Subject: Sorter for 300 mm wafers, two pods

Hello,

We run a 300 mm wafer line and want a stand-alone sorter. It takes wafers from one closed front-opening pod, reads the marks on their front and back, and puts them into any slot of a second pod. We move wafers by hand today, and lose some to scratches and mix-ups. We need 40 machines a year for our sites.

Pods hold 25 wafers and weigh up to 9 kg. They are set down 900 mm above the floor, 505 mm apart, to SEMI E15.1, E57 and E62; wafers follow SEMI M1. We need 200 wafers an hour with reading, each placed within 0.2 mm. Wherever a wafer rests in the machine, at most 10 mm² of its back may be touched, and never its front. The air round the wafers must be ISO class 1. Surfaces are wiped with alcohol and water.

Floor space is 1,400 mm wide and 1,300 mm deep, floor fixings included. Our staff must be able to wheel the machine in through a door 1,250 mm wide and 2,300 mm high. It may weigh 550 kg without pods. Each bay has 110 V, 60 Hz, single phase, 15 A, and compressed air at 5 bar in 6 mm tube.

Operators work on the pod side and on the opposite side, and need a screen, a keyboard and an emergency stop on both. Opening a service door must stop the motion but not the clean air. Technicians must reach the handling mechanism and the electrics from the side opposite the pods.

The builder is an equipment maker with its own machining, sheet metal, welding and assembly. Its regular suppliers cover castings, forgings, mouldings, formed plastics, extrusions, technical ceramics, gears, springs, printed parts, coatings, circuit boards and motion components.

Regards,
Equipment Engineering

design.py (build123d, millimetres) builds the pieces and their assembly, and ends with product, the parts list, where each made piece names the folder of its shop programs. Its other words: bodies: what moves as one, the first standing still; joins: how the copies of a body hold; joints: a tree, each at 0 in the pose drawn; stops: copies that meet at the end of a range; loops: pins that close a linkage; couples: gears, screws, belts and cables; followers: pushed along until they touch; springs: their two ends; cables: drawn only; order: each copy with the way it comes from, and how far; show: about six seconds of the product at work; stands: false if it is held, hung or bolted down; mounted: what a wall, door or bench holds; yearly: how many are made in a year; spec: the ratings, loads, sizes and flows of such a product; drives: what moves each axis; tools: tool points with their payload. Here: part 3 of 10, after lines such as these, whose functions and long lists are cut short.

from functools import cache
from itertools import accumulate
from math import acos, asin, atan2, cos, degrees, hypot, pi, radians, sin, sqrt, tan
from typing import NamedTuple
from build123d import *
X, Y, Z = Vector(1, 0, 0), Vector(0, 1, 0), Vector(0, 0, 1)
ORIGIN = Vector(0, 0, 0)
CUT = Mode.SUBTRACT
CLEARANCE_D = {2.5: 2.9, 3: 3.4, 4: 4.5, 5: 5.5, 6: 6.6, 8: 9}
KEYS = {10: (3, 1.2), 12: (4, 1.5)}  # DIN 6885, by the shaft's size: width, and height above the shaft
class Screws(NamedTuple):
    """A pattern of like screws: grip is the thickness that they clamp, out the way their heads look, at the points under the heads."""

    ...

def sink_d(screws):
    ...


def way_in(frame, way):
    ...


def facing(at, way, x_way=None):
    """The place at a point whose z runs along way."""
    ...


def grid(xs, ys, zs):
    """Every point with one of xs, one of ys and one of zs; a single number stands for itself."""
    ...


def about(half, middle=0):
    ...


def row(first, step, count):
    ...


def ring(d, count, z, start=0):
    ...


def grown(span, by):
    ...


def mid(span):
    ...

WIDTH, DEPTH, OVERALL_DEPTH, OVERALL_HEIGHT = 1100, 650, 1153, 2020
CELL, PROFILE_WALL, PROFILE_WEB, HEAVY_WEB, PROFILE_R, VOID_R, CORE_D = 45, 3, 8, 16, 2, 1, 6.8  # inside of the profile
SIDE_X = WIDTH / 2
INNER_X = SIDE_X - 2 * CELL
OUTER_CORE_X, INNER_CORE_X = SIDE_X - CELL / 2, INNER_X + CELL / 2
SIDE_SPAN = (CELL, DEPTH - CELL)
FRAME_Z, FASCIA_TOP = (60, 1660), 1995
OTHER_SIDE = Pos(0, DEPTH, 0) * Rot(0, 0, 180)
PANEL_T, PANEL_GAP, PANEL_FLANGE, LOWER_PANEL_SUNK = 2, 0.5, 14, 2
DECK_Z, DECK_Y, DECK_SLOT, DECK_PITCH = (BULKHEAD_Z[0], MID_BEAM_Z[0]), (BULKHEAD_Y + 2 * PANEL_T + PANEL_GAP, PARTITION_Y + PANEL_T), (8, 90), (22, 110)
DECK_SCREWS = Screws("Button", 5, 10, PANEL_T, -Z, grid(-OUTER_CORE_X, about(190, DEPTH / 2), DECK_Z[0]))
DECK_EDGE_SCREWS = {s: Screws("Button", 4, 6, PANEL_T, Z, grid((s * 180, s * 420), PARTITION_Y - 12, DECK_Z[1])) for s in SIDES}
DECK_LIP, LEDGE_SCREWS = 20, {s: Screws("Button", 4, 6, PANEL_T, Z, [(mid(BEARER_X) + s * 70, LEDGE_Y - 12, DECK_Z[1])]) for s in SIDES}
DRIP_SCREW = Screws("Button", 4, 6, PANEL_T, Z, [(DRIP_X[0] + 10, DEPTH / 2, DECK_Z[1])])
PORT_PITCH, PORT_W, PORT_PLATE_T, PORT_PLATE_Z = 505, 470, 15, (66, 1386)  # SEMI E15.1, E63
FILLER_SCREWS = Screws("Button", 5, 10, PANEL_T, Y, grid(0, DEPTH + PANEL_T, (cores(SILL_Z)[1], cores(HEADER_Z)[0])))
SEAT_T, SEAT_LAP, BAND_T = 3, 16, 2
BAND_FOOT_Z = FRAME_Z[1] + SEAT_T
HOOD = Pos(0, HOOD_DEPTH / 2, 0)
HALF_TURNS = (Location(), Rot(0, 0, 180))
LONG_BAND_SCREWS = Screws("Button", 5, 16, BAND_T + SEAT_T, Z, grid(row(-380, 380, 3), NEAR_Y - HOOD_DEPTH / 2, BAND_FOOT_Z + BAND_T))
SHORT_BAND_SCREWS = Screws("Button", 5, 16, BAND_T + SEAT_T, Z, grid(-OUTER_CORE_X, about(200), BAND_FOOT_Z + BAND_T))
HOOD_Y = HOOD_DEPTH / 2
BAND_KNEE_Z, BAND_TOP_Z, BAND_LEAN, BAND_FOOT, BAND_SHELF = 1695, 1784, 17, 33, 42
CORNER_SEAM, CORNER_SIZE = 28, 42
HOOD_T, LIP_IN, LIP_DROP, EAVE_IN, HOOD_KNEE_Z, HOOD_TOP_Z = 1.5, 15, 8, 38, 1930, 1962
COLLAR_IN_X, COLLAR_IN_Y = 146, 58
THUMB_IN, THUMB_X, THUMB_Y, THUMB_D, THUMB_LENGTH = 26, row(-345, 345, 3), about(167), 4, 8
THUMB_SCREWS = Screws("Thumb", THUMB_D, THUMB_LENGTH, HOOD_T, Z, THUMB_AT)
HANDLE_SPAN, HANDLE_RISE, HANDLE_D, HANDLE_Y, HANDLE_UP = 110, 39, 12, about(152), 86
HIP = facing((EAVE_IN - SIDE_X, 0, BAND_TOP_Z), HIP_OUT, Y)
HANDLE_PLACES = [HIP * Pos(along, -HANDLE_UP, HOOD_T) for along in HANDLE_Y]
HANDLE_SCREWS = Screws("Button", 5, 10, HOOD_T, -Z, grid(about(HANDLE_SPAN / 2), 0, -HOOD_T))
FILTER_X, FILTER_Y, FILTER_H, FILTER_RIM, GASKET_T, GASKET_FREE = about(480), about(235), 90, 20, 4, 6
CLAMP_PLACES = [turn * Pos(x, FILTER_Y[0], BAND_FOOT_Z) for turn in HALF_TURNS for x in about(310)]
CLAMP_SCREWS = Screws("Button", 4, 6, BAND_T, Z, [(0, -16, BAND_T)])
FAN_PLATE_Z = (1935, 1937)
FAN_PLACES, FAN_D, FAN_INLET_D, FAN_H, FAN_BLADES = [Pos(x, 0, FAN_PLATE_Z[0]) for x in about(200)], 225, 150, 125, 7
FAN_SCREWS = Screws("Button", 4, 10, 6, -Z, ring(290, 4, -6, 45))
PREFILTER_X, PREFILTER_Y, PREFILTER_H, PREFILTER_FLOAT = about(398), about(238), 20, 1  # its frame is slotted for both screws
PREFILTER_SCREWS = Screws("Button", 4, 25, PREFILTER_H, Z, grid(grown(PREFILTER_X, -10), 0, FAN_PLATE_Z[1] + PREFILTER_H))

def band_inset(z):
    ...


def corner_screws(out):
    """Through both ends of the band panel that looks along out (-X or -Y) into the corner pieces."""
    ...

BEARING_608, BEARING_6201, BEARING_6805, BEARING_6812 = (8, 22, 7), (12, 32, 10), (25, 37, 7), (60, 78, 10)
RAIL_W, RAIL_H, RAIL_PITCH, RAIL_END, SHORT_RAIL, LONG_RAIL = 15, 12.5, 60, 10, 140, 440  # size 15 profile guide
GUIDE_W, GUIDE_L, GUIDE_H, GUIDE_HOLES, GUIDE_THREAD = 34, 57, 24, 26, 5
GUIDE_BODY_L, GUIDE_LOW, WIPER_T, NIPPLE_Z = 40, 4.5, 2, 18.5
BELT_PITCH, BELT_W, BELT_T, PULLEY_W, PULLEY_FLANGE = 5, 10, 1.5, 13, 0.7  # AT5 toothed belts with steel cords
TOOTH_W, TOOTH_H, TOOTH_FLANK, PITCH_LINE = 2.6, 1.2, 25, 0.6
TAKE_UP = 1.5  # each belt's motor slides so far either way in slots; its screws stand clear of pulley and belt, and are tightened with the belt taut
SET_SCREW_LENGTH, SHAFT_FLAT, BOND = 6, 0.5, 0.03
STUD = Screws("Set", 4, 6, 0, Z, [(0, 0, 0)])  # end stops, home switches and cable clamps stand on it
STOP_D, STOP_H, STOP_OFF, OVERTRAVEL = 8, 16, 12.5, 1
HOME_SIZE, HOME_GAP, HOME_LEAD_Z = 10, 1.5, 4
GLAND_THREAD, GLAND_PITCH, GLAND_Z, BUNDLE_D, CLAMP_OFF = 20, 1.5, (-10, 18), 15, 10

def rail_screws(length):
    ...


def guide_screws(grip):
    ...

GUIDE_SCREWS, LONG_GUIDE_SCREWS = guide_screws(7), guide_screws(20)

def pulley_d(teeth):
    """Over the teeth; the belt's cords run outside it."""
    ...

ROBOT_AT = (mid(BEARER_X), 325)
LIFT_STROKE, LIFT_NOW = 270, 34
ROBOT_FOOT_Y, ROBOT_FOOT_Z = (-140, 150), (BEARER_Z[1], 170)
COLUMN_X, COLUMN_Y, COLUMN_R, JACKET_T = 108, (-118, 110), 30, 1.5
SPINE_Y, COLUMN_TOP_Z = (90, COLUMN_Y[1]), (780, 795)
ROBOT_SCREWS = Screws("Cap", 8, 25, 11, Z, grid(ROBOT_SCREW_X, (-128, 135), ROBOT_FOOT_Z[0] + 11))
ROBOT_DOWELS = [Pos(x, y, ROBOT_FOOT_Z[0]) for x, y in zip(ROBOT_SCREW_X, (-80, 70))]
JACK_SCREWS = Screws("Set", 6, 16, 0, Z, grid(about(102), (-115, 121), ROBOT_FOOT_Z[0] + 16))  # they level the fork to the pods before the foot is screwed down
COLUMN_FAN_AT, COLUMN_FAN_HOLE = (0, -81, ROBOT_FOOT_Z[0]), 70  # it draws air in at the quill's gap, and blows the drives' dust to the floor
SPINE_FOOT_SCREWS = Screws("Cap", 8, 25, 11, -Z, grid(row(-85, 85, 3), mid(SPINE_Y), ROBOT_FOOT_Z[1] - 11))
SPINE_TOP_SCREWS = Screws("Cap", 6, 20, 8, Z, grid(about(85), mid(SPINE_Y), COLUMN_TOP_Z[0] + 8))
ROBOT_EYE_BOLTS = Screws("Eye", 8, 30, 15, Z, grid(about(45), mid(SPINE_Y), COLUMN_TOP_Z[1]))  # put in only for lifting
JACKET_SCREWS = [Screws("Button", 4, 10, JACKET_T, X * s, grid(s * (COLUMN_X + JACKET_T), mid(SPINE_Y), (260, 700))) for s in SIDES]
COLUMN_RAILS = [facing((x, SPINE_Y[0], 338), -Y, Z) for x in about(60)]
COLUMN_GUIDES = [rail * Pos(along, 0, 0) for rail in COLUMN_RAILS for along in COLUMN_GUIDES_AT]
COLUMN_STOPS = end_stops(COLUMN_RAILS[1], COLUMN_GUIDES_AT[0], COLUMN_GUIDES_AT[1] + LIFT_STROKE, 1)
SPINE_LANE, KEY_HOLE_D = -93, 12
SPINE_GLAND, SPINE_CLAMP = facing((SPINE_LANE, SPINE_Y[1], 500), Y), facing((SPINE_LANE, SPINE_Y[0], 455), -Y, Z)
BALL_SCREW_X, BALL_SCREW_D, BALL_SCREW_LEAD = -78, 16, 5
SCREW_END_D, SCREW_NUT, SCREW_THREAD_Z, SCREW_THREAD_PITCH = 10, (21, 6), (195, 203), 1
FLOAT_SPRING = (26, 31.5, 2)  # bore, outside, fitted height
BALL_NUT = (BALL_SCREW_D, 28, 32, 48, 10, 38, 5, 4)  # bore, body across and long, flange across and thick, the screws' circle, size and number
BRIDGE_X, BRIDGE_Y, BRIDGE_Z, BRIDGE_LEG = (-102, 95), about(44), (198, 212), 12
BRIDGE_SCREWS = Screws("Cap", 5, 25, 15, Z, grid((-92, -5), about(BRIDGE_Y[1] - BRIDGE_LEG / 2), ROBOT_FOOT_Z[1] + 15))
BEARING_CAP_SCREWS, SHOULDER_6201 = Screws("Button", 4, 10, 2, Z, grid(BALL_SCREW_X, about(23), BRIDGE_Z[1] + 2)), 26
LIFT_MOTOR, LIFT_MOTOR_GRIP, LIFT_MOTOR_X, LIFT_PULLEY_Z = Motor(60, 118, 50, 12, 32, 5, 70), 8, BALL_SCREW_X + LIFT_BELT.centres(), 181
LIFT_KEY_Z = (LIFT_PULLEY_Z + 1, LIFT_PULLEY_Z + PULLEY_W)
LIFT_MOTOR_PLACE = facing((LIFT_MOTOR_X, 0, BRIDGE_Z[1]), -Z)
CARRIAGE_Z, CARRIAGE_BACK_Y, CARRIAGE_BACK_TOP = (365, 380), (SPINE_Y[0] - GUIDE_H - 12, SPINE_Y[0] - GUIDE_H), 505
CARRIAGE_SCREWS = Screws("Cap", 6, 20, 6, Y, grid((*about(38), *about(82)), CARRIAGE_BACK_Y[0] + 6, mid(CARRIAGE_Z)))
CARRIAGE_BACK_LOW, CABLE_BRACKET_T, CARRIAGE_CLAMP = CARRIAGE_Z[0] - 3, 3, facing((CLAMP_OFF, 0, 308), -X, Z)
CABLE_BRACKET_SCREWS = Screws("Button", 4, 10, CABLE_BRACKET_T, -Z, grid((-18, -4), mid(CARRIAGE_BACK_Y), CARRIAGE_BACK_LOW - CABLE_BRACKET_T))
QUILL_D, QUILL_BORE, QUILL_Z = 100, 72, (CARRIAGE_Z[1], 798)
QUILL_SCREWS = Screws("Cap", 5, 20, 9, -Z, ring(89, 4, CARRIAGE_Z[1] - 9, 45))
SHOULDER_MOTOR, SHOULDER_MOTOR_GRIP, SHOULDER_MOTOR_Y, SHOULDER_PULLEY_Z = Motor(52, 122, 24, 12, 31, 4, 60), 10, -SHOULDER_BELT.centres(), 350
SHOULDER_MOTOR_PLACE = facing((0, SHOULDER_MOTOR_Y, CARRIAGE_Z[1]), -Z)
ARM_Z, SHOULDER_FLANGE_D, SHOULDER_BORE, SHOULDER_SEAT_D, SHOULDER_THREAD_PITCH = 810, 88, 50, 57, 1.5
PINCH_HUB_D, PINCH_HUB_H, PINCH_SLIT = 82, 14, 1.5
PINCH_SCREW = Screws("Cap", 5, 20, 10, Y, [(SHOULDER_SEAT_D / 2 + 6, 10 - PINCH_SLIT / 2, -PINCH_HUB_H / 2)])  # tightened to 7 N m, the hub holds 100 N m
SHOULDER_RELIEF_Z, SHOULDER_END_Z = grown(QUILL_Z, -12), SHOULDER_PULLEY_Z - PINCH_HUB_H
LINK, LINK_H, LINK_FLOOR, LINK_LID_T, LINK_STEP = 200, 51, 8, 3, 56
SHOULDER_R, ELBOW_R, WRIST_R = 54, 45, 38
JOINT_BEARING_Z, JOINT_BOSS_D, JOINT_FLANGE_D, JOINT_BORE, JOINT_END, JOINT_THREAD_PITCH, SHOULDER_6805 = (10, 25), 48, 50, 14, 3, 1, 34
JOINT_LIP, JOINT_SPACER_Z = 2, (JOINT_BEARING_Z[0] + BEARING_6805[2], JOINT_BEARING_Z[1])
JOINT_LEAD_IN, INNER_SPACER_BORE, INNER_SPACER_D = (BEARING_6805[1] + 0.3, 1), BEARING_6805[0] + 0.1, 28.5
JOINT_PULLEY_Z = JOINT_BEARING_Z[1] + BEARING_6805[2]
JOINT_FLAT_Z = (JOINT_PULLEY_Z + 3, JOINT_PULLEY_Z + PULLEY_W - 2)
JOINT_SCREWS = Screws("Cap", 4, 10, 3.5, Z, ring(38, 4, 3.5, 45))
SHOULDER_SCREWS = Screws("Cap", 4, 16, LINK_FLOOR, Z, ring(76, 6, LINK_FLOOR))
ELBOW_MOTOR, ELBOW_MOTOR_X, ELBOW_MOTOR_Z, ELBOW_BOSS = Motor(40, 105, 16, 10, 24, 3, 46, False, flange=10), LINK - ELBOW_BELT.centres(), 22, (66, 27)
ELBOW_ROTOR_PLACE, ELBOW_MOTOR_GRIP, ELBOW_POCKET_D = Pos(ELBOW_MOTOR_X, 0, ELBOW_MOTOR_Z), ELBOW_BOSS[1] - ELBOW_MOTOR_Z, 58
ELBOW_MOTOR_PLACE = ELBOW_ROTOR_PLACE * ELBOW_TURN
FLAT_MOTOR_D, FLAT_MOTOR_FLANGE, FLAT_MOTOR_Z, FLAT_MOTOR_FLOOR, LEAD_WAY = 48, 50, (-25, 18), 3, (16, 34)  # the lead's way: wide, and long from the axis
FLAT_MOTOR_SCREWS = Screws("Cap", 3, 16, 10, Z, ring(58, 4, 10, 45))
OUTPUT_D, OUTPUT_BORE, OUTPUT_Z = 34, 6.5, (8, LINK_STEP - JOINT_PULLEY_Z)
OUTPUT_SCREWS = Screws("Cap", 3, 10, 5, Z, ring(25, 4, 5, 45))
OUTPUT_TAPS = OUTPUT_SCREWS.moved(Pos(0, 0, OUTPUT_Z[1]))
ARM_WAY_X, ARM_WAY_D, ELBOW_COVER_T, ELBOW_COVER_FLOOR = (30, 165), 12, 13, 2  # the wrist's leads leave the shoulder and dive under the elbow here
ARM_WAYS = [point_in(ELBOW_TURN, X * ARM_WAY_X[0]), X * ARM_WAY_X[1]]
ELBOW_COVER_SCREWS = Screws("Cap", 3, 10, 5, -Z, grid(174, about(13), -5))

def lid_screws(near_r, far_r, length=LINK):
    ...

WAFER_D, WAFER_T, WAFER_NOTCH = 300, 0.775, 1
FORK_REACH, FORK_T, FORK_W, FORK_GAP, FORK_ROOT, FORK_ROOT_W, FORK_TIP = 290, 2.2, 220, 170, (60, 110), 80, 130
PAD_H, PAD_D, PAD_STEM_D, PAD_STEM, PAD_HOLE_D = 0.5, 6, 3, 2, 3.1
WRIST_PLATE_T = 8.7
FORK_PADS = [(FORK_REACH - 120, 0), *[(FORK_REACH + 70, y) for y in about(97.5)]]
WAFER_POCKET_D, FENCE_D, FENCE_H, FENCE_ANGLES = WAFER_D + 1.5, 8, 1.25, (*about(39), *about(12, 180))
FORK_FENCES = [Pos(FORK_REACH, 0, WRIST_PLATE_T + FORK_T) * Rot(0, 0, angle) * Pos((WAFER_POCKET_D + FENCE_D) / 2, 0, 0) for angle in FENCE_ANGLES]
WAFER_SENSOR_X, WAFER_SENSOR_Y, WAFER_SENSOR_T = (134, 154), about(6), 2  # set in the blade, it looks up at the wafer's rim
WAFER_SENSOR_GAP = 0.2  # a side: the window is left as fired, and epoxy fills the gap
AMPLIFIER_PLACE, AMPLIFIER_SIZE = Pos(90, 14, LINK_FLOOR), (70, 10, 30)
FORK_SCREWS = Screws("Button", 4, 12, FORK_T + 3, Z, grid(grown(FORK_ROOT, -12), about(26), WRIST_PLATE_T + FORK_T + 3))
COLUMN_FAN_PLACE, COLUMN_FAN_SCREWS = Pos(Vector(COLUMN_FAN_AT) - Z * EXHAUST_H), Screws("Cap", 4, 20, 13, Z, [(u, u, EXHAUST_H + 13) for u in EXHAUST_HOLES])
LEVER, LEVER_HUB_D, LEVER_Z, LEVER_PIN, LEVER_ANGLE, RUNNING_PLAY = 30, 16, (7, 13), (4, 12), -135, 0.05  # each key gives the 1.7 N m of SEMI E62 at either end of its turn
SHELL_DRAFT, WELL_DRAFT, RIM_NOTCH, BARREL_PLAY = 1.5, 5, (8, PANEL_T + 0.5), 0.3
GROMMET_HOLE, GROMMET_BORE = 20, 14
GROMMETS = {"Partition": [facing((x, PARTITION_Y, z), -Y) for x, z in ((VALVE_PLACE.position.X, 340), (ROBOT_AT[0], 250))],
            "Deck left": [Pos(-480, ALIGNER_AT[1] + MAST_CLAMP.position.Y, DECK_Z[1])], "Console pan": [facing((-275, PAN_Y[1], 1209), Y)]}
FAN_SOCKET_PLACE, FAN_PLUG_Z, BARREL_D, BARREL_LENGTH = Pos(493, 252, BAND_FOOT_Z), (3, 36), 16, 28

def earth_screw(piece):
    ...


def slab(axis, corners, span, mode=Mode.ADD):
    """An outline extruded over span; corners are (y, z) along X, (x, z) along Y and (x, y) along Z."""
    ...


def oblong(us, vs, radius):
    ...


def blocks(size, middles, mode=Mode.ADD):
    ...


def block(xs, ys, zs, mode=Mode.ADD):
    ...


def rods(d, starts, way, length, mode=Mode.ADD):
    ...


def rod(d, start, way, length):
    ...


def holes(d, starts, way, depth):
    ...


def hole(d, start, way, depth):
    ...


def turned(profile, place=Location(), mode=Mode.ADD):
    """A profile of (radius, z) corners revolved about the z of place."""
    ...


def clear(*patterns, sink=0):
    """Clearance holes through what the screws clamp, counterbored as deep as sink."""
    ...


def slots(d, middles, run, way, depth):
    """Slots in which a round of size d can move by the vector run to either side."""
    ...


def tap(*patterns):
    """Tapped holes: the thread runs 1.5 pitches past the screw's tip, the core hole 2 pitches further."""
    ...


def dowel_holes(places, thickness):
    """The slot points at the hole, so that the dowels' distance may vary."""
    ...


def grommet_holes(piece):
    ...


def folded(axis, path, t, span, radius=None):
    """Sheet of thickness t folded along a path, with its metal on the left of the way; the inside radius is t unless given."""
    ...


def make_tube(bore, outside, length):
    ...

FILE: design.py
def make_deck(side):
    """Half of the slotted floor of the clean space. It spans from the bulkhead's ledge to the partition, and a lip stiffens the cut round the robot's column."""
    edge, first = side * (OUTER_CORE_X + 6), side * (INNER_X + 20)
    count = int((abs(first - ROBOT_AT[0]) - COLUMN_X - 20) // DECK_PITCH[0]) + 1
    vents = grid(row(first, -side * DECK_PITCH[0], count), row(mid(DECK_Y) - 1.5 * DECK_PITCH[1], DECK_PITCH[1], 4), mid(DECK_Z))
    lip, beside_column = ROBOT_AT[0] + side * (COLUMN_X + 4), [ROBOT_AT[1] + y for y in grown(COLUMN_Y, 4)]
    with BuildPart() as p:
        block((ROBOT_AT[0] + side * PANEL_GAP, edge), DECK_Y, DECK_Z)
        block((ROBOT_AT[0], lip + side * 3 * PANEL_T), beside_column, DECK_Z, CUT)
        folded(Y, [(lip, DECK_Z[1] - DECK_LIP), (lip, DECK_Z[1]), (edge, DECK_Z[1])][::-side], PANEL_T, grown(beside_column, -PANEL_T))
        blocks((*DECK_SLOT, PANEL_T), [at for at in vents if (GROMMETS["Deck left"][0].position - at).length > GROMMET_HOLE], CUT)
        grommet_holes("Deck left")
        clear(DECK_SCREWS.moved(OTHER_SIDE) if side > 0 else DECK_SCREWS, DECK_EDGE_SCREWS[side], LEDGE_SCREWS[side], DRIP_SCREW)
    return p.part


def make_port_filler():
    half = (PORT_PITCH - PORT_W) / 2 - PANEL_GAP
    with BuildPart() as p:
        folded(Z, [(-half, DEPTH + PORT_PLATE_T), (-half, DEPTH), (half, DEPTH), (half, DEPTH + PORT_PLATE_T)], PANEL_T, PORT_PLATE_Z)
        clear(FILLER_SCREWS)
    return p.part


# ======== Fan filter unit ========

def make_filter_seat():
    """It lies on the frame all round: between the port posts its lip laps the top rail."""
    rail = SIDE_SPAN[1] - HOOD_Y
    side = [(SIDE_X - 1, 1 - HOOD_Y, 3), (SIDE_X - 1, rail - BARREL_PLAY, 3), (INNER_X - BARREL_PLAY, rail - BARREL_PLAY, PROFILE_R), (INNER_X - BARREL_PLAY, rail + SEAT_LAP, 3)]
    with BuildPart() as p:
        slab(Z, side + [(-x, y, r) for x, y, r in side[::-1]], (FRAME_Z[1], BAND_FOOT_Z))
        slab(Z, oblong(grown(FILTER_X, -FILTER_RIM), grown(FILTER_Y, -FILTER_RIM), 5), (FRAME_Z[1], BAND_FOOT_Z), CUT)
        clear(LONG_BAND_SCREWS, SHORT_BAND_SCREWS.moved(*HALF_TURNS))
        hole(BARREL_D + BARREL_PLAY, FAN_SOCKET_PLACE.position, -Z, SEAT_T)
        tap(LONG_BAND_SCREWS._replace(grip=BAND_T).moved(HALF_TURNS[1]), CLAMP_SCREWS.moved(*CLAMP_PLACES))
    return p.part


def make_filter_gasket():
    """At its free thickness; the clamps squeeze it by a third."""
    with BuildPart() as p:
        block(FILTER_X, FILTER_Y, (0, GASKET_FREE))
        block(grown(FILTER_X, -FILTER_RIM), grown(FILTER_Y, -FILTER_RIM), (0, GASKET_FREE), CUT)
    return p.part


def filter_pack(xs, ys, zs):
    block(xs, ys, zs)
    for z in zs:
        block(grown(xs, -FILTER_RIM), grown(ys, -FILTER_RIM), about(4, z), CUT)


def make_main_filter():
    with BuildPart() as p:
        filter_pack(FILTER_X, FILTER_Y, (0, FILTER_H))
    return p.part


def make_prefilter():
    top = FAN_PLATE_Z[1] + PREFILTER_H
    with BuildPart() as p:
        filter_pack(PREFILTER_X, PREFILTER_Y, (FAN_PLATE_Z[1], top))
        blocks((4, 2 * PREFILTER_Y[1], 4), grid(row(-330, 55, 13), 0, top - 2))
        slots(CLEARANCE_D[PREFILTER_SCREWS.d], PREFILTER_SCREWS.at, X * PREFILTER_FLOAT, -Z, PREFILTER_H)
    return p.part


def make_filter_clamp():
    with BuildPart() as p:
        folded(X, [(-25, 0), (-2, 0), (-2, GASKET_T + FILTER_H), (16, GASKET_T + FILTER_H)], BAND_T, about(30))
        clear(CLAMP_SCREWS)
    return p.part


def band_panel(axis, face, half):
    """Upright at the foot, leaning above the knee; its flanges stop short of the corner pieces."""
    folded(axis, [(BAND_SHELF - face, BAND_TOP_Z), (BAND_LEAN - face, BAND_TOP_Z), (-face, BAND_KNEE_Z), (-face, BAND_FOOT_Z), (BAND_FOOT - face, BAND_FOOT_Z)], BAND_T, about(half - CORNER_SIZE - 1))
    top = BAND_TOP_Z - 2.5 * BAND_T
    folded(axis, [(band_inset(top) - face, top), (-face, BAND_KNEE_Z), (-face, BAND_FOOT_Z + 2.5 * BAND_T)], BAND_T, about(half - CORNER_SEAM - 0.3))


def make_band_long():
    with BuildPart() as p:
        band_panel(X, HOOD_Y, SIDE_X)
        clear(LONG_BAND_SCREWS, *corner_screws(-Y))
        tap(THUMB_SCREWS)
    return p.part


def make_band_short():
    with BuildPart() as p:
        band_panel(Y, SIDE_X, HOOD_Y)
        clear(SHORT_BAND_SCREWS, *corner_screws(-X))
        tap(THUMB_SCREWS)
    return p.part


def make_band_corner():
    """About the cabinet's upright edge; the band panels lie in rebates on both faces."""
    to_corner = Pos(SIDE_X, HOOD_Y, 0)
    lean = atan2(BAND_LEAN, BAND_TOP_Z - BAND_KNEE_Z)
    side = [(0, BAND_FOOT_Z), (CORNER_SIZE, BAND_FOOT_Z), (CORNER_SIZE, BAND_TOP_Z), (BAND_LEAN, BAND_TOP_Z), (0, BAND_KNEE_Z)]
    rebate = [(-1, BAND_FOOT_Z), (BAND_T, BAND_FOOT_Z), (BAND_T, BAND_KNEE_Z - BAND_T * tan(lean / 2)), (BAND_LEAN + BAND_T / cos(lean), BAND_TOP_Z), (-1, BAND_TOP_Z)]
    with BuildPart() as p:
        slab(X, side, (0, CORNER_SIZE))
        slab(Y, side, (0, CORNER_SIZE), Mode.INTERSECT)
        for axis in (X, Y):
            slab(axis, rebate, (CORNER_SEAM, CORNER_SIZE), CUT)
        tap(*[s.moved(to_corner) for s in (*corner_screws(-X), *corner_screws(-Y), THUMB_SCREWS)])
    return p.part


def hood_side(axis, face, collar_in, half, end_collar_in, datum=Location()):
    """Lip, eave, slope and collar in one sheet. Its ends are cut square, so that its inner edges meet the neighbours' in an open corner for the weld."""
    heights = (BAND_TOP_Z - LIP_DROP, BAND_TOP_Z, BAND_TOP_Z, HOOD_KNEE_Z, HOOD_TOP_Z)
    path = [(inset - face, z) for inset, z in zip((LIP_IN, LIP_IN, EAVE_IN, collar_in, collar_in), heights)]
    halves = [half - inset for inset in (LIP_IN, LIP_IN, EAVE_IN, end_collar_in, end_collar_in)]
    hood = datum.inverse()
    axis, inward, up = (way_in(hood, way) for way in (axis, Y if axis == X else X, Z))
    points = [hood.position + inward * u + up * z for u, z in path]
    ways = [(b - a).normalized() for a, b in zip(points, points[1:])]
    setbacks = [0, *[r * HOOD_T * tan(radians(a.get_angle(b)) / 2) for r, a, b in zip((1, 2, 2), ways, ways[1:])], 0]
    edges = []
    for k, way in enumerate(ways):
        length, out = (points[k + 1] - points[k]).length, up * way.dot(inward) - inward * way.dot(up)
        (a, half_a), (b, half_b) = ends = [(points[k] + way * s, halves[k] + (halves[k + 1] - halves[k]) * s / length) for s in (setbacks[k], length - setbacks[k + 1])]
        extrude(Face(Wire.make_polygon([a - axis * half_a, a + axis * half_a, b + axis * half_b, b - axis * half_b])), HOOD_T, dir=out)
        edges += [(at, width, out) for at, width in ends]
    for (at, half_a, out), (_, half_b, next_out), way in zip(edges[1::2], edges[2::2], ways):
        width, centre = axis * min(half_a, half_b), at + out * (-HOOD_T if next_out.dot(way) > 0 else 2 * HOOD_T)
        revolve(Face(Wire.make_polygon([at - width, at + width, at + width + out * HOOD_T, at - width + out * HOOD_T])), Axis(centre, out.cross(next_out)), out.get_angle(next_out))
    clear(THUMB_SCREWS.moved(hood))


def make_hood_long_side():
    with BuildPart() as p:
        hood_side(X, HOOD_Y, COLLAR_IN_Y, SIDE_X, COLLAR_IN_X)
    return p.part


def make_hood_short_side():
    """About the foot of its slope, which lies flat."""
    with BuildPart() as p:
        hood_side(Y, SIDE_X, COLLAR_IN_X, HOOD_Y, COLLAR_IN_Y, HIP)
        clear(HANDLE_SCREWS.moved(*HANDLE_PLACES).moved(HIP.inverse()))
    return p.part


def make_fan_plate():
    with BuildPart() as p:
        block(about(SIDE_X - COLLAR_IN_X), about(HOOD_Y - COLLAR_IN_Y), FAN_PLATE_Z)
        holes(FAN_INLET_D + 40, [place.position for place in FAN_PLACES], Z, PANEL_T)
        tap(FAN_SCREWS.moved(*FAN_PLACES), PREFILTER_SCREWS, earth_screw("Fan plate").moved(HOOD.inverse()))
    return p.part


def make_fan_case():
    """Inlet ring, four struts and the motor's stator, hanging from z = 0."""
    with BuildPart() as p:
        slab(Z, oblong(about(135), about(135), 20), (-FAN_SCREWS.grip, 0))
        rods(10, ring(FAN_D + 25, 4, 0), -Z, FAN_H)
        for size in ((FAN_D + 40, 16, 6), (16, FAN_D + 40, 6)):
            blocks(size, [(0, 0, 3 - FAN_H)])
        turned([(0, -FAN_H), (50, -FAN_H), (50, 22 - FAN_H), (35, 22 - FAN_H), (35, 62 - FAN_H), (0, 62 - FAN_H)])
        rod(FAN_INLET_D + 6, ORIGIN, -Z, 24)
        turned([(0, 0), (FAN_INLET_D / 2 + 18, 0), (FAN_INLET_D / 2, -5), (FAN_INLET_D / 2, -24), (0, -24)], mode=CUT)
        clear(FAN_SCREWS)
    return p.part


def make_fan_impeller():
    back, shroud = 22.1 - FAN_H, -30
    with BuildPart() as p:
        turned([(35.05, back), (FAN_D / 2, back), (FAN_D / 2, back + 3), (42, back + 3), (42, back + 45), (0, back + 45), (0, back + 41), (35.05, back + 41)])
        turned([(FAN_INLET_D / 2 + 5, shroud), (FAN_D / 2, shroud), (FAN_D / 2, shroud + 2), (FAN_INLET_D / 2 + 5, shroud + 9)])
        with BuildSketch(Plane.XY.offset(back + 3)):
            with PolarLocations(0.39 * FAN_D, FAN_BLADES):
                Rectangle(62, 2.5, rotation=55)
        extrude(amount=shroud - back - 3)
    return p.part


def make_bow_handle(span, rise, screws):
    with BuildPart() as p:
        with BuildLine(Plane.XZ):
            FilletPolyline((-span / 2, 0), (-span / 2, rise), (span / 2, rise), (span / 2, 0), radius=1.4 * HANDLE_D)
        with BuildSketch(Plane((-span / 2, 0, 0))):
            Circle(HANDLE_D / 2)
        sweep()
        tap(screws)
    return p.part


def make_thumb_screw():
    with BuildPart() as p:
        turned([(0, -THUMB_LENGTH), (THUMB_D / 2, -THUMB_LENGTH), (THUMB_D / 2, 0), (4.5, 0), (4.5, 7), (6.5, 11), (6.5, 19, 2.5), (0, 19)])
    return p.part


# ======== Bought motion parts ========

def rail_section(play=0.0):
    half = [(RAIL_W / 2 + play, -play), (RAIL_W / 2 + play, 5), (RAIL_W / 2 - 2 + play, 7), (RAIL_W / 2 + play, 9), (RAIL_W / 2 + play, RAIL_H + play)]
    return half + [(-y, z) for y, z in half[::-1]]


def make_rail(length):
    with BuildPart() as p:
        slab(X, rail_section(), (0, length))
        clear(rail_screws(length), sink=RAIL_H)
    return p.part


def make_guide_block():
    """A steel body between two ball-return caps, with a wiper at each end and a grease nipple at one."""
    with BuildPart() as p:
        for length, inset in ((GUIDE_BODY_L, 0), (GUIDE_L - 2 * WIPER_T, 0.5), (GUIDE_L, 1)):
            block(about(length / 2), about(GUIDE_W / 2 - inset), (GUIDE_LOW, GUIDE_H - inset))
        turned([(0, 0), (3.5, 0), (3.5, 1.5), (1.5, 1.5), (1.5, 2.5), (2.5, 3.5), (1.2, 5), (0, 5)], facing((GUIDE_L / 2, 0, NIPPLE_Z), X))
        slab(X, rail_section(0.03), about(GUIDE_L / 2), CUT)
        tap(guide_screws(0))
    return p.part


def make_motor(motor, screws=None):
    """Between the end bells a square motor's stator has its corners cut off; a round one's is set off by seams."""
    half, stator = motor.across / 2, about(motor.long / 4, -motor.long / 2)
    with BuildPart() as p:
        if motor.square:
            slab(Z, oblong(about(half), about(half), half / 7), (-motor.long, 0))
            with Locations((0, 0, mid(stator))), PolarLocations(1.7 * half, 4, 45):
                Box(half, half, motor.long / 2, mode=CUT)
        else:
            seams = [corner for z in stator for corner in ((half, z - 0.5), (half - 0.5, z), (half, z + 0.5))]
            turned([(0, -motor.long), (half, -motor.long), *seams, (half, 0), (0, 0)])
            if motor.flange:
                slab(Z, oblong(about(half), about(half), half / 5), (-motor.flange, 0))
        rod(motor.pilot, ORIGIN, Z, 1.5)
        hole(motor.shaft_d + 0.06, (0, 0, 1.5), -Z, 16.55)
        tap(screws or motor.taps())
    return p.part


def shaft_flat(d, zs):
    block((d / 2 - SHAFT_FLAT, d / 2), about(d / 2), zs, CUT)


def shaft_key(d, zs, mode=Mode.ADD):
    """A parallel key, opposite the flat."""
    w, proud = KEYS[d]
    with BuildSketch(Plane((-d / 2 - proud, 0, mid(zs)), Z, X)) as sketch:
        SlotOverall(zs[1] - zs[0], w)
    extrude(sketch.sketch, w, mode=mode)

def make_lift_key():
    with BuildPart() as p:
        shaft_key(SCREW_END_D, LIFT_KEY_Z)
    return p.part


def make_motor_shaft(motor):
    with BuildPart() as p:
        rod(motor.shaft_d, (0, 0, -15), Z, motor.shaft_length + 15)
        shaft_flat(motor.shaft_d, (4, motor.shaft_length))
        if motor.shaft_d in KEYS:
            shaft_key(motor.shaft_d, (motor.shaft_length - 15, motor.shaft_length - 1))
    return p.part


def make_motor_screw(motor, journal=None):
    """The screw that is the motor's shaft; journal: the bearing that its far end runs in."""
    with BuildPart() as p:
        rod(motor.shaft_d, (0, 0, -15), Z, motor.shaft_length + 15)
        if journal:
            rod(journal[0], (0, 0, motor.shaft_length), Z, journal[2])
    return p.part


def nut_screws(nut):
    flange_t, circle, d, count = nut[4:]
    return Screws("Cap", d, {2.5: 8, 3: 10, 4: 16, 5: 20}[d], flange_t, Z, ring(circle, count, flange_t, 180 / count))


def make_flange_nut(nut):
    """Its flange lies on z = 0 and its body hangs through the seat."""
    bore, body_d, body_length, flange_d, flange_t = nut[:5]
    with BuildPart() as p:
        turned([(bore / 2 + 0.03, -body_length), (body_d / 2, -body_length), (body_d / 2, 0), (flange_d / 2, 0), (flange_d / 2, flange_t), (bore / 2 + 0.03, flange_t)])
        clear(nut_screws(nut))
    return p.part


def nut_seat(nut, place, depth):
    hole(nut[1] + 0.2, place.position, way_in(place, -Z), depth)
    tap(nut_screws(nut).moved(place))


def motor_seat(motor, place, thickness, grip):
    hole(motor.pilot + 0.1, place.position, way_in(place, Z), thickness)
    clear(motor.screws(grip).moved(place), sink=thickness - grip)


def motor_slots(motor, place, thickness, grip, along):
    """A seat on which the motor slides along its belt."""
    screws, run = motor.screws(grip).moved(place), along * TAKE_UP
    slots(motor.pilot + 0.1, [place.position], run, screws.out, thickness)
    slots(CLEARANCE_D[screws.d], screws.at, run, -screws.out, grip)
    if thickness > grip:
        slots(sink_d(screws), screws.at, run, screws.out, thickness - grip)


def toothed_wheel(teeth, bore):
    """Flanged, with a boss that bears on a bearing's inner ring."""
    r, boss, (low, high) = pulley_d(teeth) / 2, bore / 2 + (3 if bore in KEYS else 1.8), grown((1, PULLEY_W), -PULLEY_FLANGE)
    mouth = TOOTH_W / 2 + TOOTH_H * tan(radians(TOOTH_FLANK))
    turned([(bore / 2, 0), (boss, 0), (boss, 1), (r + 2, 1), (r + 2, low), (r, low), (r, high), (r + 2, high), (r + 2, PULLEY_W), (bore / 2, PULLEY_W)])
    with BuildSketch(Plane.XY.offset(low)) as gaps, PolarLocations(r, teeth):
        Polygon((0, -mouth), (0, mouth), (-TOOTH_H, TOOTH_W / 2), (-TOOTH_H, -TOOTH_W / 2), align=None)
    extrude(gaps.sketch, high - low, mode=CUT)


def make_pulley(teeth, bore):
    """On the thin shafts a key drives it, and its set screw only keeps it on."""
    with BuildPart() as p:
        toothed_wheel(teeth, bore)
        hole(4, (0, 0, (PULLEY_W + 1) / 2), X, pulley_d(teeth) / 2 + 1)
        if bore in KEYS:
            w, proud = KEYS[bore]
            block((-bore / 2 - proud - 0.2, 0), about(w / 2), (0, PULLEY_W), CUT)
    return p.part


def make_clamp_pulley(teeth, bore):
    """Half its hub is cut free of the wheel, and a screw across the slit draws it shut on the shaft."""
    r = PINCH_HUB_D / 2
    with BuildPart() as p:
        toothed_wheel(teeth, bore)
        turned([(bore / 2, -PINCH_HUB_H), (r, -PINCH_HUB_H), (r, 1), (bore / 2, 1)])
        block(about(r), (0, r), (0, 1), CUT)
        block((0, r), about(PINCH_SLIT / 2), (-PINCH_HUB_H, 1), CUT)
        clear(PINCH_SCREW, sink=r)
        tap(PINCH_SCREW)
    return p.part


def make_lock_nut(size, outside, height):
    """Its nose bears on the inner ring of a bearing of that size."""
    r = size[0] / 2
    with BuildPart() as p:
        turned([(r, 0), (outside / 2, 0), (outside / 2, height - 1.5), (r + 1.8, height), (r, height)])
        blocks((4, 4, 2 * height), ring(outside, 4, 0), CUT)
    return p.part


def make_flat_motor():
    """A hollow-shaft actuator about its flange's seat: motor and encoder below, reducer and cross roller bearing above."""
    low, high = FLAT_MOTOR_Z
    with BuildPart() as p:
        rod(FLAT_MOTOR_D, (0, 0, low), Z, high - low)
        slab(Z, oblong(about(FLAT_MOTOR_FLANGE / 2), about(FLAT_MOTOR_FLANGE / 2), 6), (0, FLAT_MOTOR_SCREWS.grip))
        hole(OUTPUT_D + 0.06, (0, 0, OUTPUT_Z[0] - RUNNING_PLAY), Z, high)
        hole(OUTPUT_BORE, (0, 0, low), Z, high - low)
        clear(FLAT_MOTOR_SCREWS)
    return p.part


def make_flat_motor_shaft():
    with BuildPart() as p:
        turned([c[:2] for c in oblong((OUTPUT_BORE / 2, OUTPUT_D / 2), OUTPUT_Z, 0)])
        tap(OUTPUT_TAPS)
    return p.part


def make_lift_ball_screw():
    steps = ((SCREW_END_D, LIFT_PULLEY_Z - 1, SCREW_THREAD_Z[0]), (BEARING_6201[0], SCREW_THREAD_Z[0], COLUMN_TOP_Z[0] + BEARING_6201[2]), (BALL_SCREW_D, BRIDGE_Z[1], COLUMN_TOP_Z[0]))
    with BuildPart() as p:
        for d, low, high in steps:
            rod(d, Z * low, Z, high - low)
        shaft_flat(SCREW_END_D, (LIFT_PULLEY_Z - 1, LIFT_PULLEY_Z + PULLEY_W))
        shaft_key(SCREW_END_D, LIFT_KEY_Z, CUT)
    return p.part


def make_end_stop():
    with BuildPart() as p:
        turned([(0, 0), (STOP_D / 2, 0), (STOP_D / 2, STOP_H, 1), (0, STOP_H)])
        rod(STUD.d, ORIGIN, -Z, STUD.length)
    return p.part


def make_home_switch():
    """It senses with its top, just under what a guide block carries; its lead leaves along x."""
    with BuildPart() as p:
        slab(Z, oblong(about(HOME_SIZE / 2), about(HOME_SIZE / 2), 1.5), (0, GUIDE_H - HOME_GAP))
        rod(STUD.d, ORIGIN, -Z, STUD.length)
    return p.part


def make_cable_clamp(bore=BUNDLE_D, off=CLAMP_OFF):
    """Cables run along its x."""
    with BuildPart() as p:
        rod(8, ORIGIN, Z, off / 2)
        rod(STUD.d, ORIGIN, -Z, STUD.length)
        rod(bore + 2, (-5, 0, off), X, 10)
        hole(bore, (-5, 0, off), X, 10)
    return p.part


def make_cable_gland():
    low, top = GLAND_Z
    with BuildPart() as p:
        with BuildSketch():
            RegularPolygon(12, 6, major_radius=False)
        extrude(amount=5)
        turned([(0, low), (GLAND_THREAD / 2, low), (GLAND_THREAD / 2, 7), (11.5, 7), (11.5, top, 3), (0, top)])
        hole(BUNDLE_D, (0, 0, low), Z, top - low)
    return p.part


def gland_seat(place, depth):
    hole(GLAND_THREAD, place.position, way_in(place, -Z), depth)


def hull(near_r, far_r, length):
    """A sketch round two circles, at x = 0 and x = length."""
    s = (near_r - far_r) / length
    c = sqrt(1 - s * s)
    with BuildSketch() as sketch:
        with BuildLine():
            near = ThreePointArc((near_r * s, near_r * c), (-near_r, 0), (near_r * s, -near_r * c))
            far = ThreePointArc((length + far_r * s, -far_r * c), (length + far_r, 0), (length + far_r * s, far_r * c))
            Line(near @ 1, far @ 0)
            Line(far @ 1, near @ 0)
        make_face()
    return sketch.sketch


def make_belt(belt):
    """Its back, which lies on the tips of the pulleys' teeth."""
    near, far, length, level = pulley_d(belt.pinion) / 2, pulley_d(belt.wheel) / 2, belt.centres(), Pos(0, 0, (PULLEY_W + 1 - BELT_W) / 2)
    with BuildPart() as p:
        extrude(level * hull(near + BELT_T, far + BELT_T, length), BELT_W)
        extrude(level * hull(near, far, length), BELT_W, mode=CUT)
    return p.part


# ======== Robot ========

def make_robot_foot():
    low, high = ROBOT_FOOT_Z
    with BuildPart() as p:
        slab(Z, oblong(about(COLUMN_X + 3), ROBOT_FOOT_Y, 8), ROBOT_FOOT_Z)
        clear(ROBOT_SCREWS, SPINE_FOOT_SCREWS, COLUMN_FAN_SCREWS.moved(COLUMN_FAN_PLACE), sink=10)
        hole(COLUMN_FAN_HOLE, COLUMN_FAN_AT, Z, high - low)
        holes(JACK_SCREWS.d, [(x, y, low) for x, y, _ in JACK_SCREWS.at], Z, high - low)
        dowel_holes(ROBOT_DOWELS, high - low)
        tap(BRIDGE_SCREWS)
    return p.part


def make_spine():
    with BuildPart() as p:
        block(about(COLUMN_X), SPINE_Y, (ROBOT_FOOT_Z[1], COLUMN_TOP_Z[0]))
        holes(KEY_HOLE_D, CARRIAGE_SCREWS.moved(Pos(0, 0, LIFT_NOW)).at, Y, 60)  # the carriage's screws go in through these
        gland_seat(SPINE_GLAND, SPINE_Y[1] - SPINE_Y[0])
        tap(SPINE_FOOT_SCREWS, SPINE_TOP_SCREWS, ROBOT_EYE_BOLTS, *JACKET_SCREWS, rail_screws(LONG_RAIL).moved(*COLUMN_RAILS), STUD.moved(SPINE_CLAMP, *COLUMN_STOPS))
    return p.part


def column_path():
    return [(COLUMN_X, COLUMN_Y[1]), (COLUMN_X, COLUMN_Y[0], COLUMN_R), (-COLUMN_X, COLUMN_Y[0], COLUMN_R), (-COLUMN_X, COLUMN_Y[1])]


def make_column_top():
    with BuildPart() as p:
        slab(Z, column_path(), COLUMN_TOP_Z)
        hole(QUILL_D + 2, (0, 0, COLUMN_TOP_Z[1]), -Z, 15)
        hole(BEARING_6201[1] + BOND, (BALL_SCREW_X, 0, COLUMN_TOP_Z[0]), Z, BEARING_6201[2] + FLOAT_SPRING[2])
        clear(SPINE_TOP_SCREWS, sink=10)
        clear(ROBOT_EYE_BOLTS)
    return p.part


def make_column_jacket():
    with BuildPart() as p:
        folded(Z, [c[:2] for c in column_path()], JACKET_T, (ROBOT_FOOT_Z[1] + PANEL_GAP, COLUMN_TOP_Z[1]), COLUMN_R)
        clear(*JACKET_SCREWS)
    return p.part


def make_drive_bridge():
    with BuildPart() as p:
        block(BRIDGE_X, BRIDGE_Y, (ROBOT_FOOT_Z[1], BRIDGE_Z[1]))
        block(BRIDGE_X, grown(BRIDGE_Y, -BRIDGE_LEG), (ROBOT_FOOT_Z[1], BRIDGE_Z[0]), CUT)
        hole(BEARING_6201[1], (BALL_SCREW_X, 0, BRIDGE_Z[1]), -Z, BEARING_6201[2])
        hole(SHOULDER_6201, (BALL_SCREW_X, 0, BRIDGE_Z[0]), Z, 14)
        motor_slots(LIFT_MOTOR, LIFT_MOTOR_PLACE, 14, LIFT_MOTOR_GRIP, X)
        clear(BRIDGE_SCREWS, sink=30)
        tap(BEARING_CAP_SCREWS)
    return p.part


def make_bearing_cap():
    """Holds down the outer ring of the ball screw's fixed bearing."""
    with BuildPart() as p:
        slab(Z, oblong(about(20, BALL_SCREW_X), about(30), 12), (BRIDGE_Z[1], BRIDGE_Z[1] + BEARING_CAP_SCREWS.grip))
        hole(SHOULDER_6201, (BALL_SCREW_X, 0, BRIDGE_Z[1]), Z, BEARING_CAP_SCREWS.grip)
        clear(BEARING_CAP_SCREWS)
    return p.part


def make_carriage_plate():
    with BuildPart() as p:
        slab(Z, [(92, CARRIAGE_BACK_Y[0]), (-104, CARRIAGE_BACK_Y[0], 6), (-104, -35, 20), (-40, COLUMN_Y[0] + 2.5, 20), (40, COLUMN_Y[0] + 2.5, 20), (92, -35, 20)], CARRIAGE_Z)
        hole(QUILL_BORE + 2, (0, 0, CARRIAGE_Z[0]), Z, 15)
        nut_seat(BALL_NUT, Pos(BALL_SCREW_X, 0, CARRIAGE_Z[1]), 15)
        motor_slots(SHOULDER_MOTOR, SHOULDER_MOTOR_PLACE, 15, SHOULDER_MOTOR_GRIP, Y)
        clear(QUILL_SCREWS, sink=6)
        tap(CARRIAGE_SCREWS)
    return p.part


def make_carriage_back():
    with BuildPart() as p:
        block(about(92), CARRIAGE_BACK_Y, (CARRIAGE_BACK_LOW, CARRIAGE_BACK_TOP))
        clear(GUIDE_SCREWS.moved(*COLUMN_GUIDES), CARRIAGE_SCREWS, sink=6)
        tap(CABLE_BRACKET_SCREWS)
    return p.part


def make_cable_bracket():
    """Holds the arm's cables under the shoulder's bore: they twist above it, and hang in a loop below."""
    face, zs = CLAMP_OFF + CABLE_BRACKET_T, about(11, CARRIAGE_CLAMP.position.Z)
    with BuildPart() as p:
        folded(Y, [(face, mid(zs)), (face, CARRIAGE_BACK_LOW), (CABLE_BRACKET_SCREWS.at[0][0] - 7, CARRIAGE_BACK_LOW)], CABLE_BRACKET_T, grown(CARRIAGE_BACK_Y, 1))
        slab(X, oblong((-10, CARRIAGE_BACK_Y[1] + 1), zs, 4), (CLAMP_OFF, face))
        clear(CABLE_BRACKET_SCREWS)
        tap(STUD.moved(CARRIAGE_CLAMP))
    return p.part


def make_quill():
    (low, high), seat, width = QUILL_Z, BEARING_6812[1] / 2, BEARING_6812[2]
    with BuildPart() as p:
        turned([(seat, low), (QUILL_D / 2, low), (QUILL_D / 2, high - 1), (QUILL_D / 2 - 1, high), (seat, high), (seat, high - width),
                (QUILL_BORE / 2, high - width), (QUILL_BORE / 2, low + width), (seat, low + width)])
        tap(QUILL_SCREWS)
    return p.part


def make_shoulder_shaft():
    """The pulley's seat is small enough for the lock nut to pass."""
    r, seat, low, step, top = BEARING_6812[0] / 2, SHOULDER_SEAT_D / 2, SHOULDER_END_Z, SHOULDER_PULLEY_Z + PULLEY_W, QUILL_Z[1]
    start, end = SHOULDER_RELIEF_Z
    with BuildPart() as p:
        turned([(SHOULDER_BORE / 2, low), (seat - 0.5, low), (seat, low + 0.5), (seat, step), (r - 1, step), (r, step + 1), (r, start), (r - 0.5, start + 2), (r - 0.5, end - 2), (r, end),
                (r, top), (r + 2.5, top), (r + 2.5, top + 2), (SHOULDER_FLANGE_D / 2, top + 2), (SHOULDER_FLANGE_D / 2, ARM_Z), (SHOULDER_BORE / 2, ARM_Z)])
        tap(SHOULDER_SCREWS.moved(Pos(0, 0, ARM_Z)))
    return p.part


def link_outline(near_r, far_r, length, square_end):
    """The plan of a link; square_end cuts it off at that x."""
    with BuildSketch() as sketch:
        add(hull(near_r, far_r, length))
        if square_end is not None:
            split(bisect_by=Plane.YZ.offset(square_end))
            if square_end:
                fillet(sketch.vertices().group_by(Axis.X)[0], 9)
    return sketch.sketch


def link_well(near_r, far_r, length=LINK, square=False):
    return link_outline(near_r - 10, far_r - 11, length - JOINT_BOSS_D / 2 - far_r + 11, 14 if square else None)


def link_tub(near_r, far_r, length=LINK, square=False):
    """A tub with a thick rim for its lid's screws, a recess for the drive, and a deep well."""
    extrude(link_outline(near_r, far_r, length, 0 if square else None), LINK_H)
    extrude(Pos(0, 0, JOINT_PULLEY_Z) * link_outline(near_r - 10, far_r - 10, length, 14 if square else None), LINK_H, mode=CUT)
    extrude(Pos(length - 60, 0, JOINT_PULLEY_Z) * hull(27, 34, 60), LINK_H, mode=CUT)  # room for the pulley or the actuator's flange
    extrude(Pos(0, 0, LINK_FLOOR) * link_well(near_r, far_r, length, square), JOINT_PULLEY_Z - LINK_FLOOR, mode=CUT)
    tap(lid_screws(near_r, far_r, length))


def flat_motor_seat(length):
    """Its bore, and the way from the well for its leads."""
    hole(FLAT_MOTOR_D + 0.1, (length, 0, FLAT_MOTOR_FLOOR), Z, LINK_H)
    slots(LEAD_WAY[0], [(length - LEAD_WAY[1] / 2, 0, FLAT_MOTOR_FLOOR)], X * (LEAD_WAY[1] / 2), Z, LINK_H)
    tap(FLAT_MOTOR_SCREWS.moved(Pos(length, 0, JOINT_PULLEY_Z)))


def make_upper_arm():
    with BuildPart() as p:
        link_tub(SHOULDER_R, ELBOW_R)
        rod(ELBOW_BOSS[0], ORIGIN, Z, ELBOW_BOSS[1])
        hole(ELBOW_POCKET_D, (ELBOW_MOTOR_X, 0, 0), Z, ELBOW_MOTOR_Z)
        motor_slots(ELBOW_MOTOR, ELBOW_MOTOR_PLACE, ELBOW_MOTOR_GRIP, ELBOW_MOTOR_GRIP, X)
        hole(SHOULDER_6805, (LINK, 0, 0), Z, LINK_H)
        hole(BEARING_6805[1], (LINK, 0, 0), Z, JOINT_BEARING_Z[0] - JOINT_LIP)
        hole(BEARING_6805[1], (LINK, 0, JOINT_BEARING_Z[0]), Z, LINK_H)
        hole(JOINT_LEAD_IN[0], (LINK, 0, JOINT_PULLEY_Z), -Z, JOINT_LEAD_IN[1])
        holes(ARM_WAY_D, ARM_WAYS, Z, ELBOW_BOSS[1])
        clear(SHOULDER_SCREWS)
        tap(ELBOW_COVER_SCREWS)
    return p.part


def make_elbow_cover():
    """Closes the elbow's bore, and leads the wrist's cable into the hollow shaft."""
    start, length = Pos(ARM_WAY_X[1], 0, 0), LINK - ARM_WAY_X[1]
    with BuildPart() as p:
        extrude(start * hull(17, 27, length), -ELBOW_COVER_T)
        extrude(start * hull(7, 7, length), ELBOW_COVER_FLOOR - ELBOW_COVER_T, mode=CUT)
        clear(ELBOW_COVER_SCREWS, sink=ELBOW_COVER_T)
    return p.part


def make_forearm():
    with BuildPart() as p:
        link_tub(ELBOW_R, WRIST_R)
        hole(JOINT_BORE, ORIGIN, Z, LINK_FLOOR)
        flat_motor_seat(LINK)
        clear(JOINT_SCREWS, sink=4.5)
    return p.part


def make_link_lid(near_r, far_r, length=LINK, square=False, shaft_d=OUTPUT_D):
    with BuildPart() as p:
        extrude(Pos(0, 0, LINK_H) * link_outline(near_r, far_r, length, PANEL_GAP if square else None), LINK_LID_T)
        hole(shaft_d + 1.5, (length, 0, LINK_H), Z, LINK_LID_T)
        clear(lid_screws(near_r, far_r, length))
    return p.part


def make_joint_shaft():
    r, flange = BEARING_6805[0] / 2, JOINT_PULLEY_Z + PULLEY_W
    with BuildPart() as p:
        turned([(JOINT_BORE / 2, JOINT_END), (r - 0.8, JOINT_END), (r, JOINT_END + 0.8), (r, flange), (JOINT_FLANGE_D / 2, flange), (JOINT_FLANGE_D / 2, LINK_STEP), (JOINT_BORE / 2, LINK_STEP)])
        shaft_flat(2 * r, JOINT_FLAT_Z)
        tap(JOINT_SCREWS.moved(Pos(0, 0, LINK_STEP)))
    return p.part


def make_bearing_spacer():
    """Bonded in the elbow's bore between the outer rings."""
    return make_tube(SHOULDER_6805, BEARING_6805[1] - BOND, JOINT_SPACER_Z[1] - JOINT_SPACER_Z[0])


def make_inner_spacer():
    """Matched to the outer one. It passes the force of the press and of the lock nut from one inner ring to the other, past the balls."""
    return make_tube(INNER_SPACER_BORE, INNER_SPACER_D, JOINT_SPACER_Z[1] - JOINT_SPACER_Z[0])


def make_wrist_plate():
    with BuildPart() as p:
        rod(2 * WRIST_R - 8, ORIGIN, Z, WRIST_PLATE_T)
        half = [(0, WRIST_R - 4), (FORK_ROOT[0], FORK_ROOT_W / 2), (FORK_ROOT[1], FORK_ROOT_W / 2, 6)]
        slab(Z, [(c[0], -c[1], *c[2:]) for c in half] + half[::-1], (0, WRIST_PLATE_T))
        hole(OUTPUT_BORE, ORIGIN, Z, WRIST_PLATE_T)
        clear(OUTPUT_SCREWS, sink=6)
        tap(FORK_SCREWS)
    return p.part


def make_fork(grinding_stock=0):
    """3.45 thick over its fences and 220 wide: it passes between wafers at 10 pitch and shelf tips 250 apart."""
    tip, zs = FORK_REACH + FORK_TIP, grown((WRIST_PLATE_T, WRIST_PLATE_T + FORK_T), grinding_stock)
    half = [(FORK_ROOT[0], FORK_ROOT_W / 2, 4), (FORK_ROOT[1] + 15, FORK_ROOT_W / 2, 20), (FORK_REACH - 85, FORK_W / 2, 70), (tip, FORK_W / 2, 11), (tip, FORK_GAP / 2, 11), (FORK_REACH - 100, FORK_GAP / 2, 80)]
    with BuildPart() as p:
        slab(Z, [(x, -y, r) for x, y, r in half] + half[::-1], zs)
        holes(PAD_HOLE_D, [(x, y, zs[0]) for x, y, *_ in FORK_PADS + [place.position for place in FORK_FENCES]], Z, 2 * FORK_T)
        slab(Z, oblong(grown(WAFER_SENSOR_X, WAFER_SENSOR_GAP), grown(WAFER_SENSOR_Y, WAFER_SENSOR_GAP), 3), zs, CUT)
        holes(CLEARANCE_D[FORK_SCREWS.d], FORK_SCREWS.at, -Z, FORK_SCREWS.length)
    return p.part


def make_fork_clamp():
    with BuildPart() as p:
        slab(Z, oblong(FORK_ROOT, about(FORK_ROOT_W / 2), 6), (WRIST_PLATE_T + FORK_T, WRIST_PLATE_T + FORK_SCREWS.grip))
        clear(FORK_SCREWS)
    return p.part


def make_wafer_pad():
    """Three lands of 1.6 touch less than 0.01% of the wafer's back."""
    with BuildPart() as p:
        turned([(0, -PAD_STEM), (PAD_STEM_D / 2, -PAD_STEM), (PAD_STEM_D / 2, 0), (PAD_D / 2, 0), (PAD_D / 2, PAD_H / 2), (0.8, PAD_H), (0, PAD_H)])
    return p.part


def make_wafer_fence():
    with BuildPart() as p:
        turned([(0, -PAD_STEM), (PAD_STEM_D / 2, -PAD_STEM), (PAD_STEM_D / 2, 0), (FENCE_D / 2, 0), (FENCE_D / 2, FENCE_H - 0.25), (FENCE_D / 2 - 0.5, FENCE_H), (0, FENCE_H)])
    return p.part


def make_wafer_sensor():
    with BuildPart() as p:
        slab(Z, oblong(WAFER_SENSOR_X, WAFER_SENSOR_Y, 3), (WRIST_PLATE_T, WRIST_PLATE_T + WAFER_SENSOR_T))
    return p.part


def make_fibre_amplifier():
    length, w, h = AMPLIFIER_SIZE
    with BuildPart() as p:
        slab(Y, [(-length / 2, 0), (length / 2, 0), (length / 2, h, 4), (-length / 2, h, 4)], about(w / 2))
    return p.part


def make_wafer():
    with BuildPart() as p:
        rod(WAFER_D, ORIGIN, Z, WAFER_T)
        slab(Z, [(0, WAFER_D / 2 - WAFER_NOTCH), (2, WAFER_D / 2 + 1), (-2, WAFER_D / 2 + 1)], (0, WAFER_T), CUT)
    return p.part
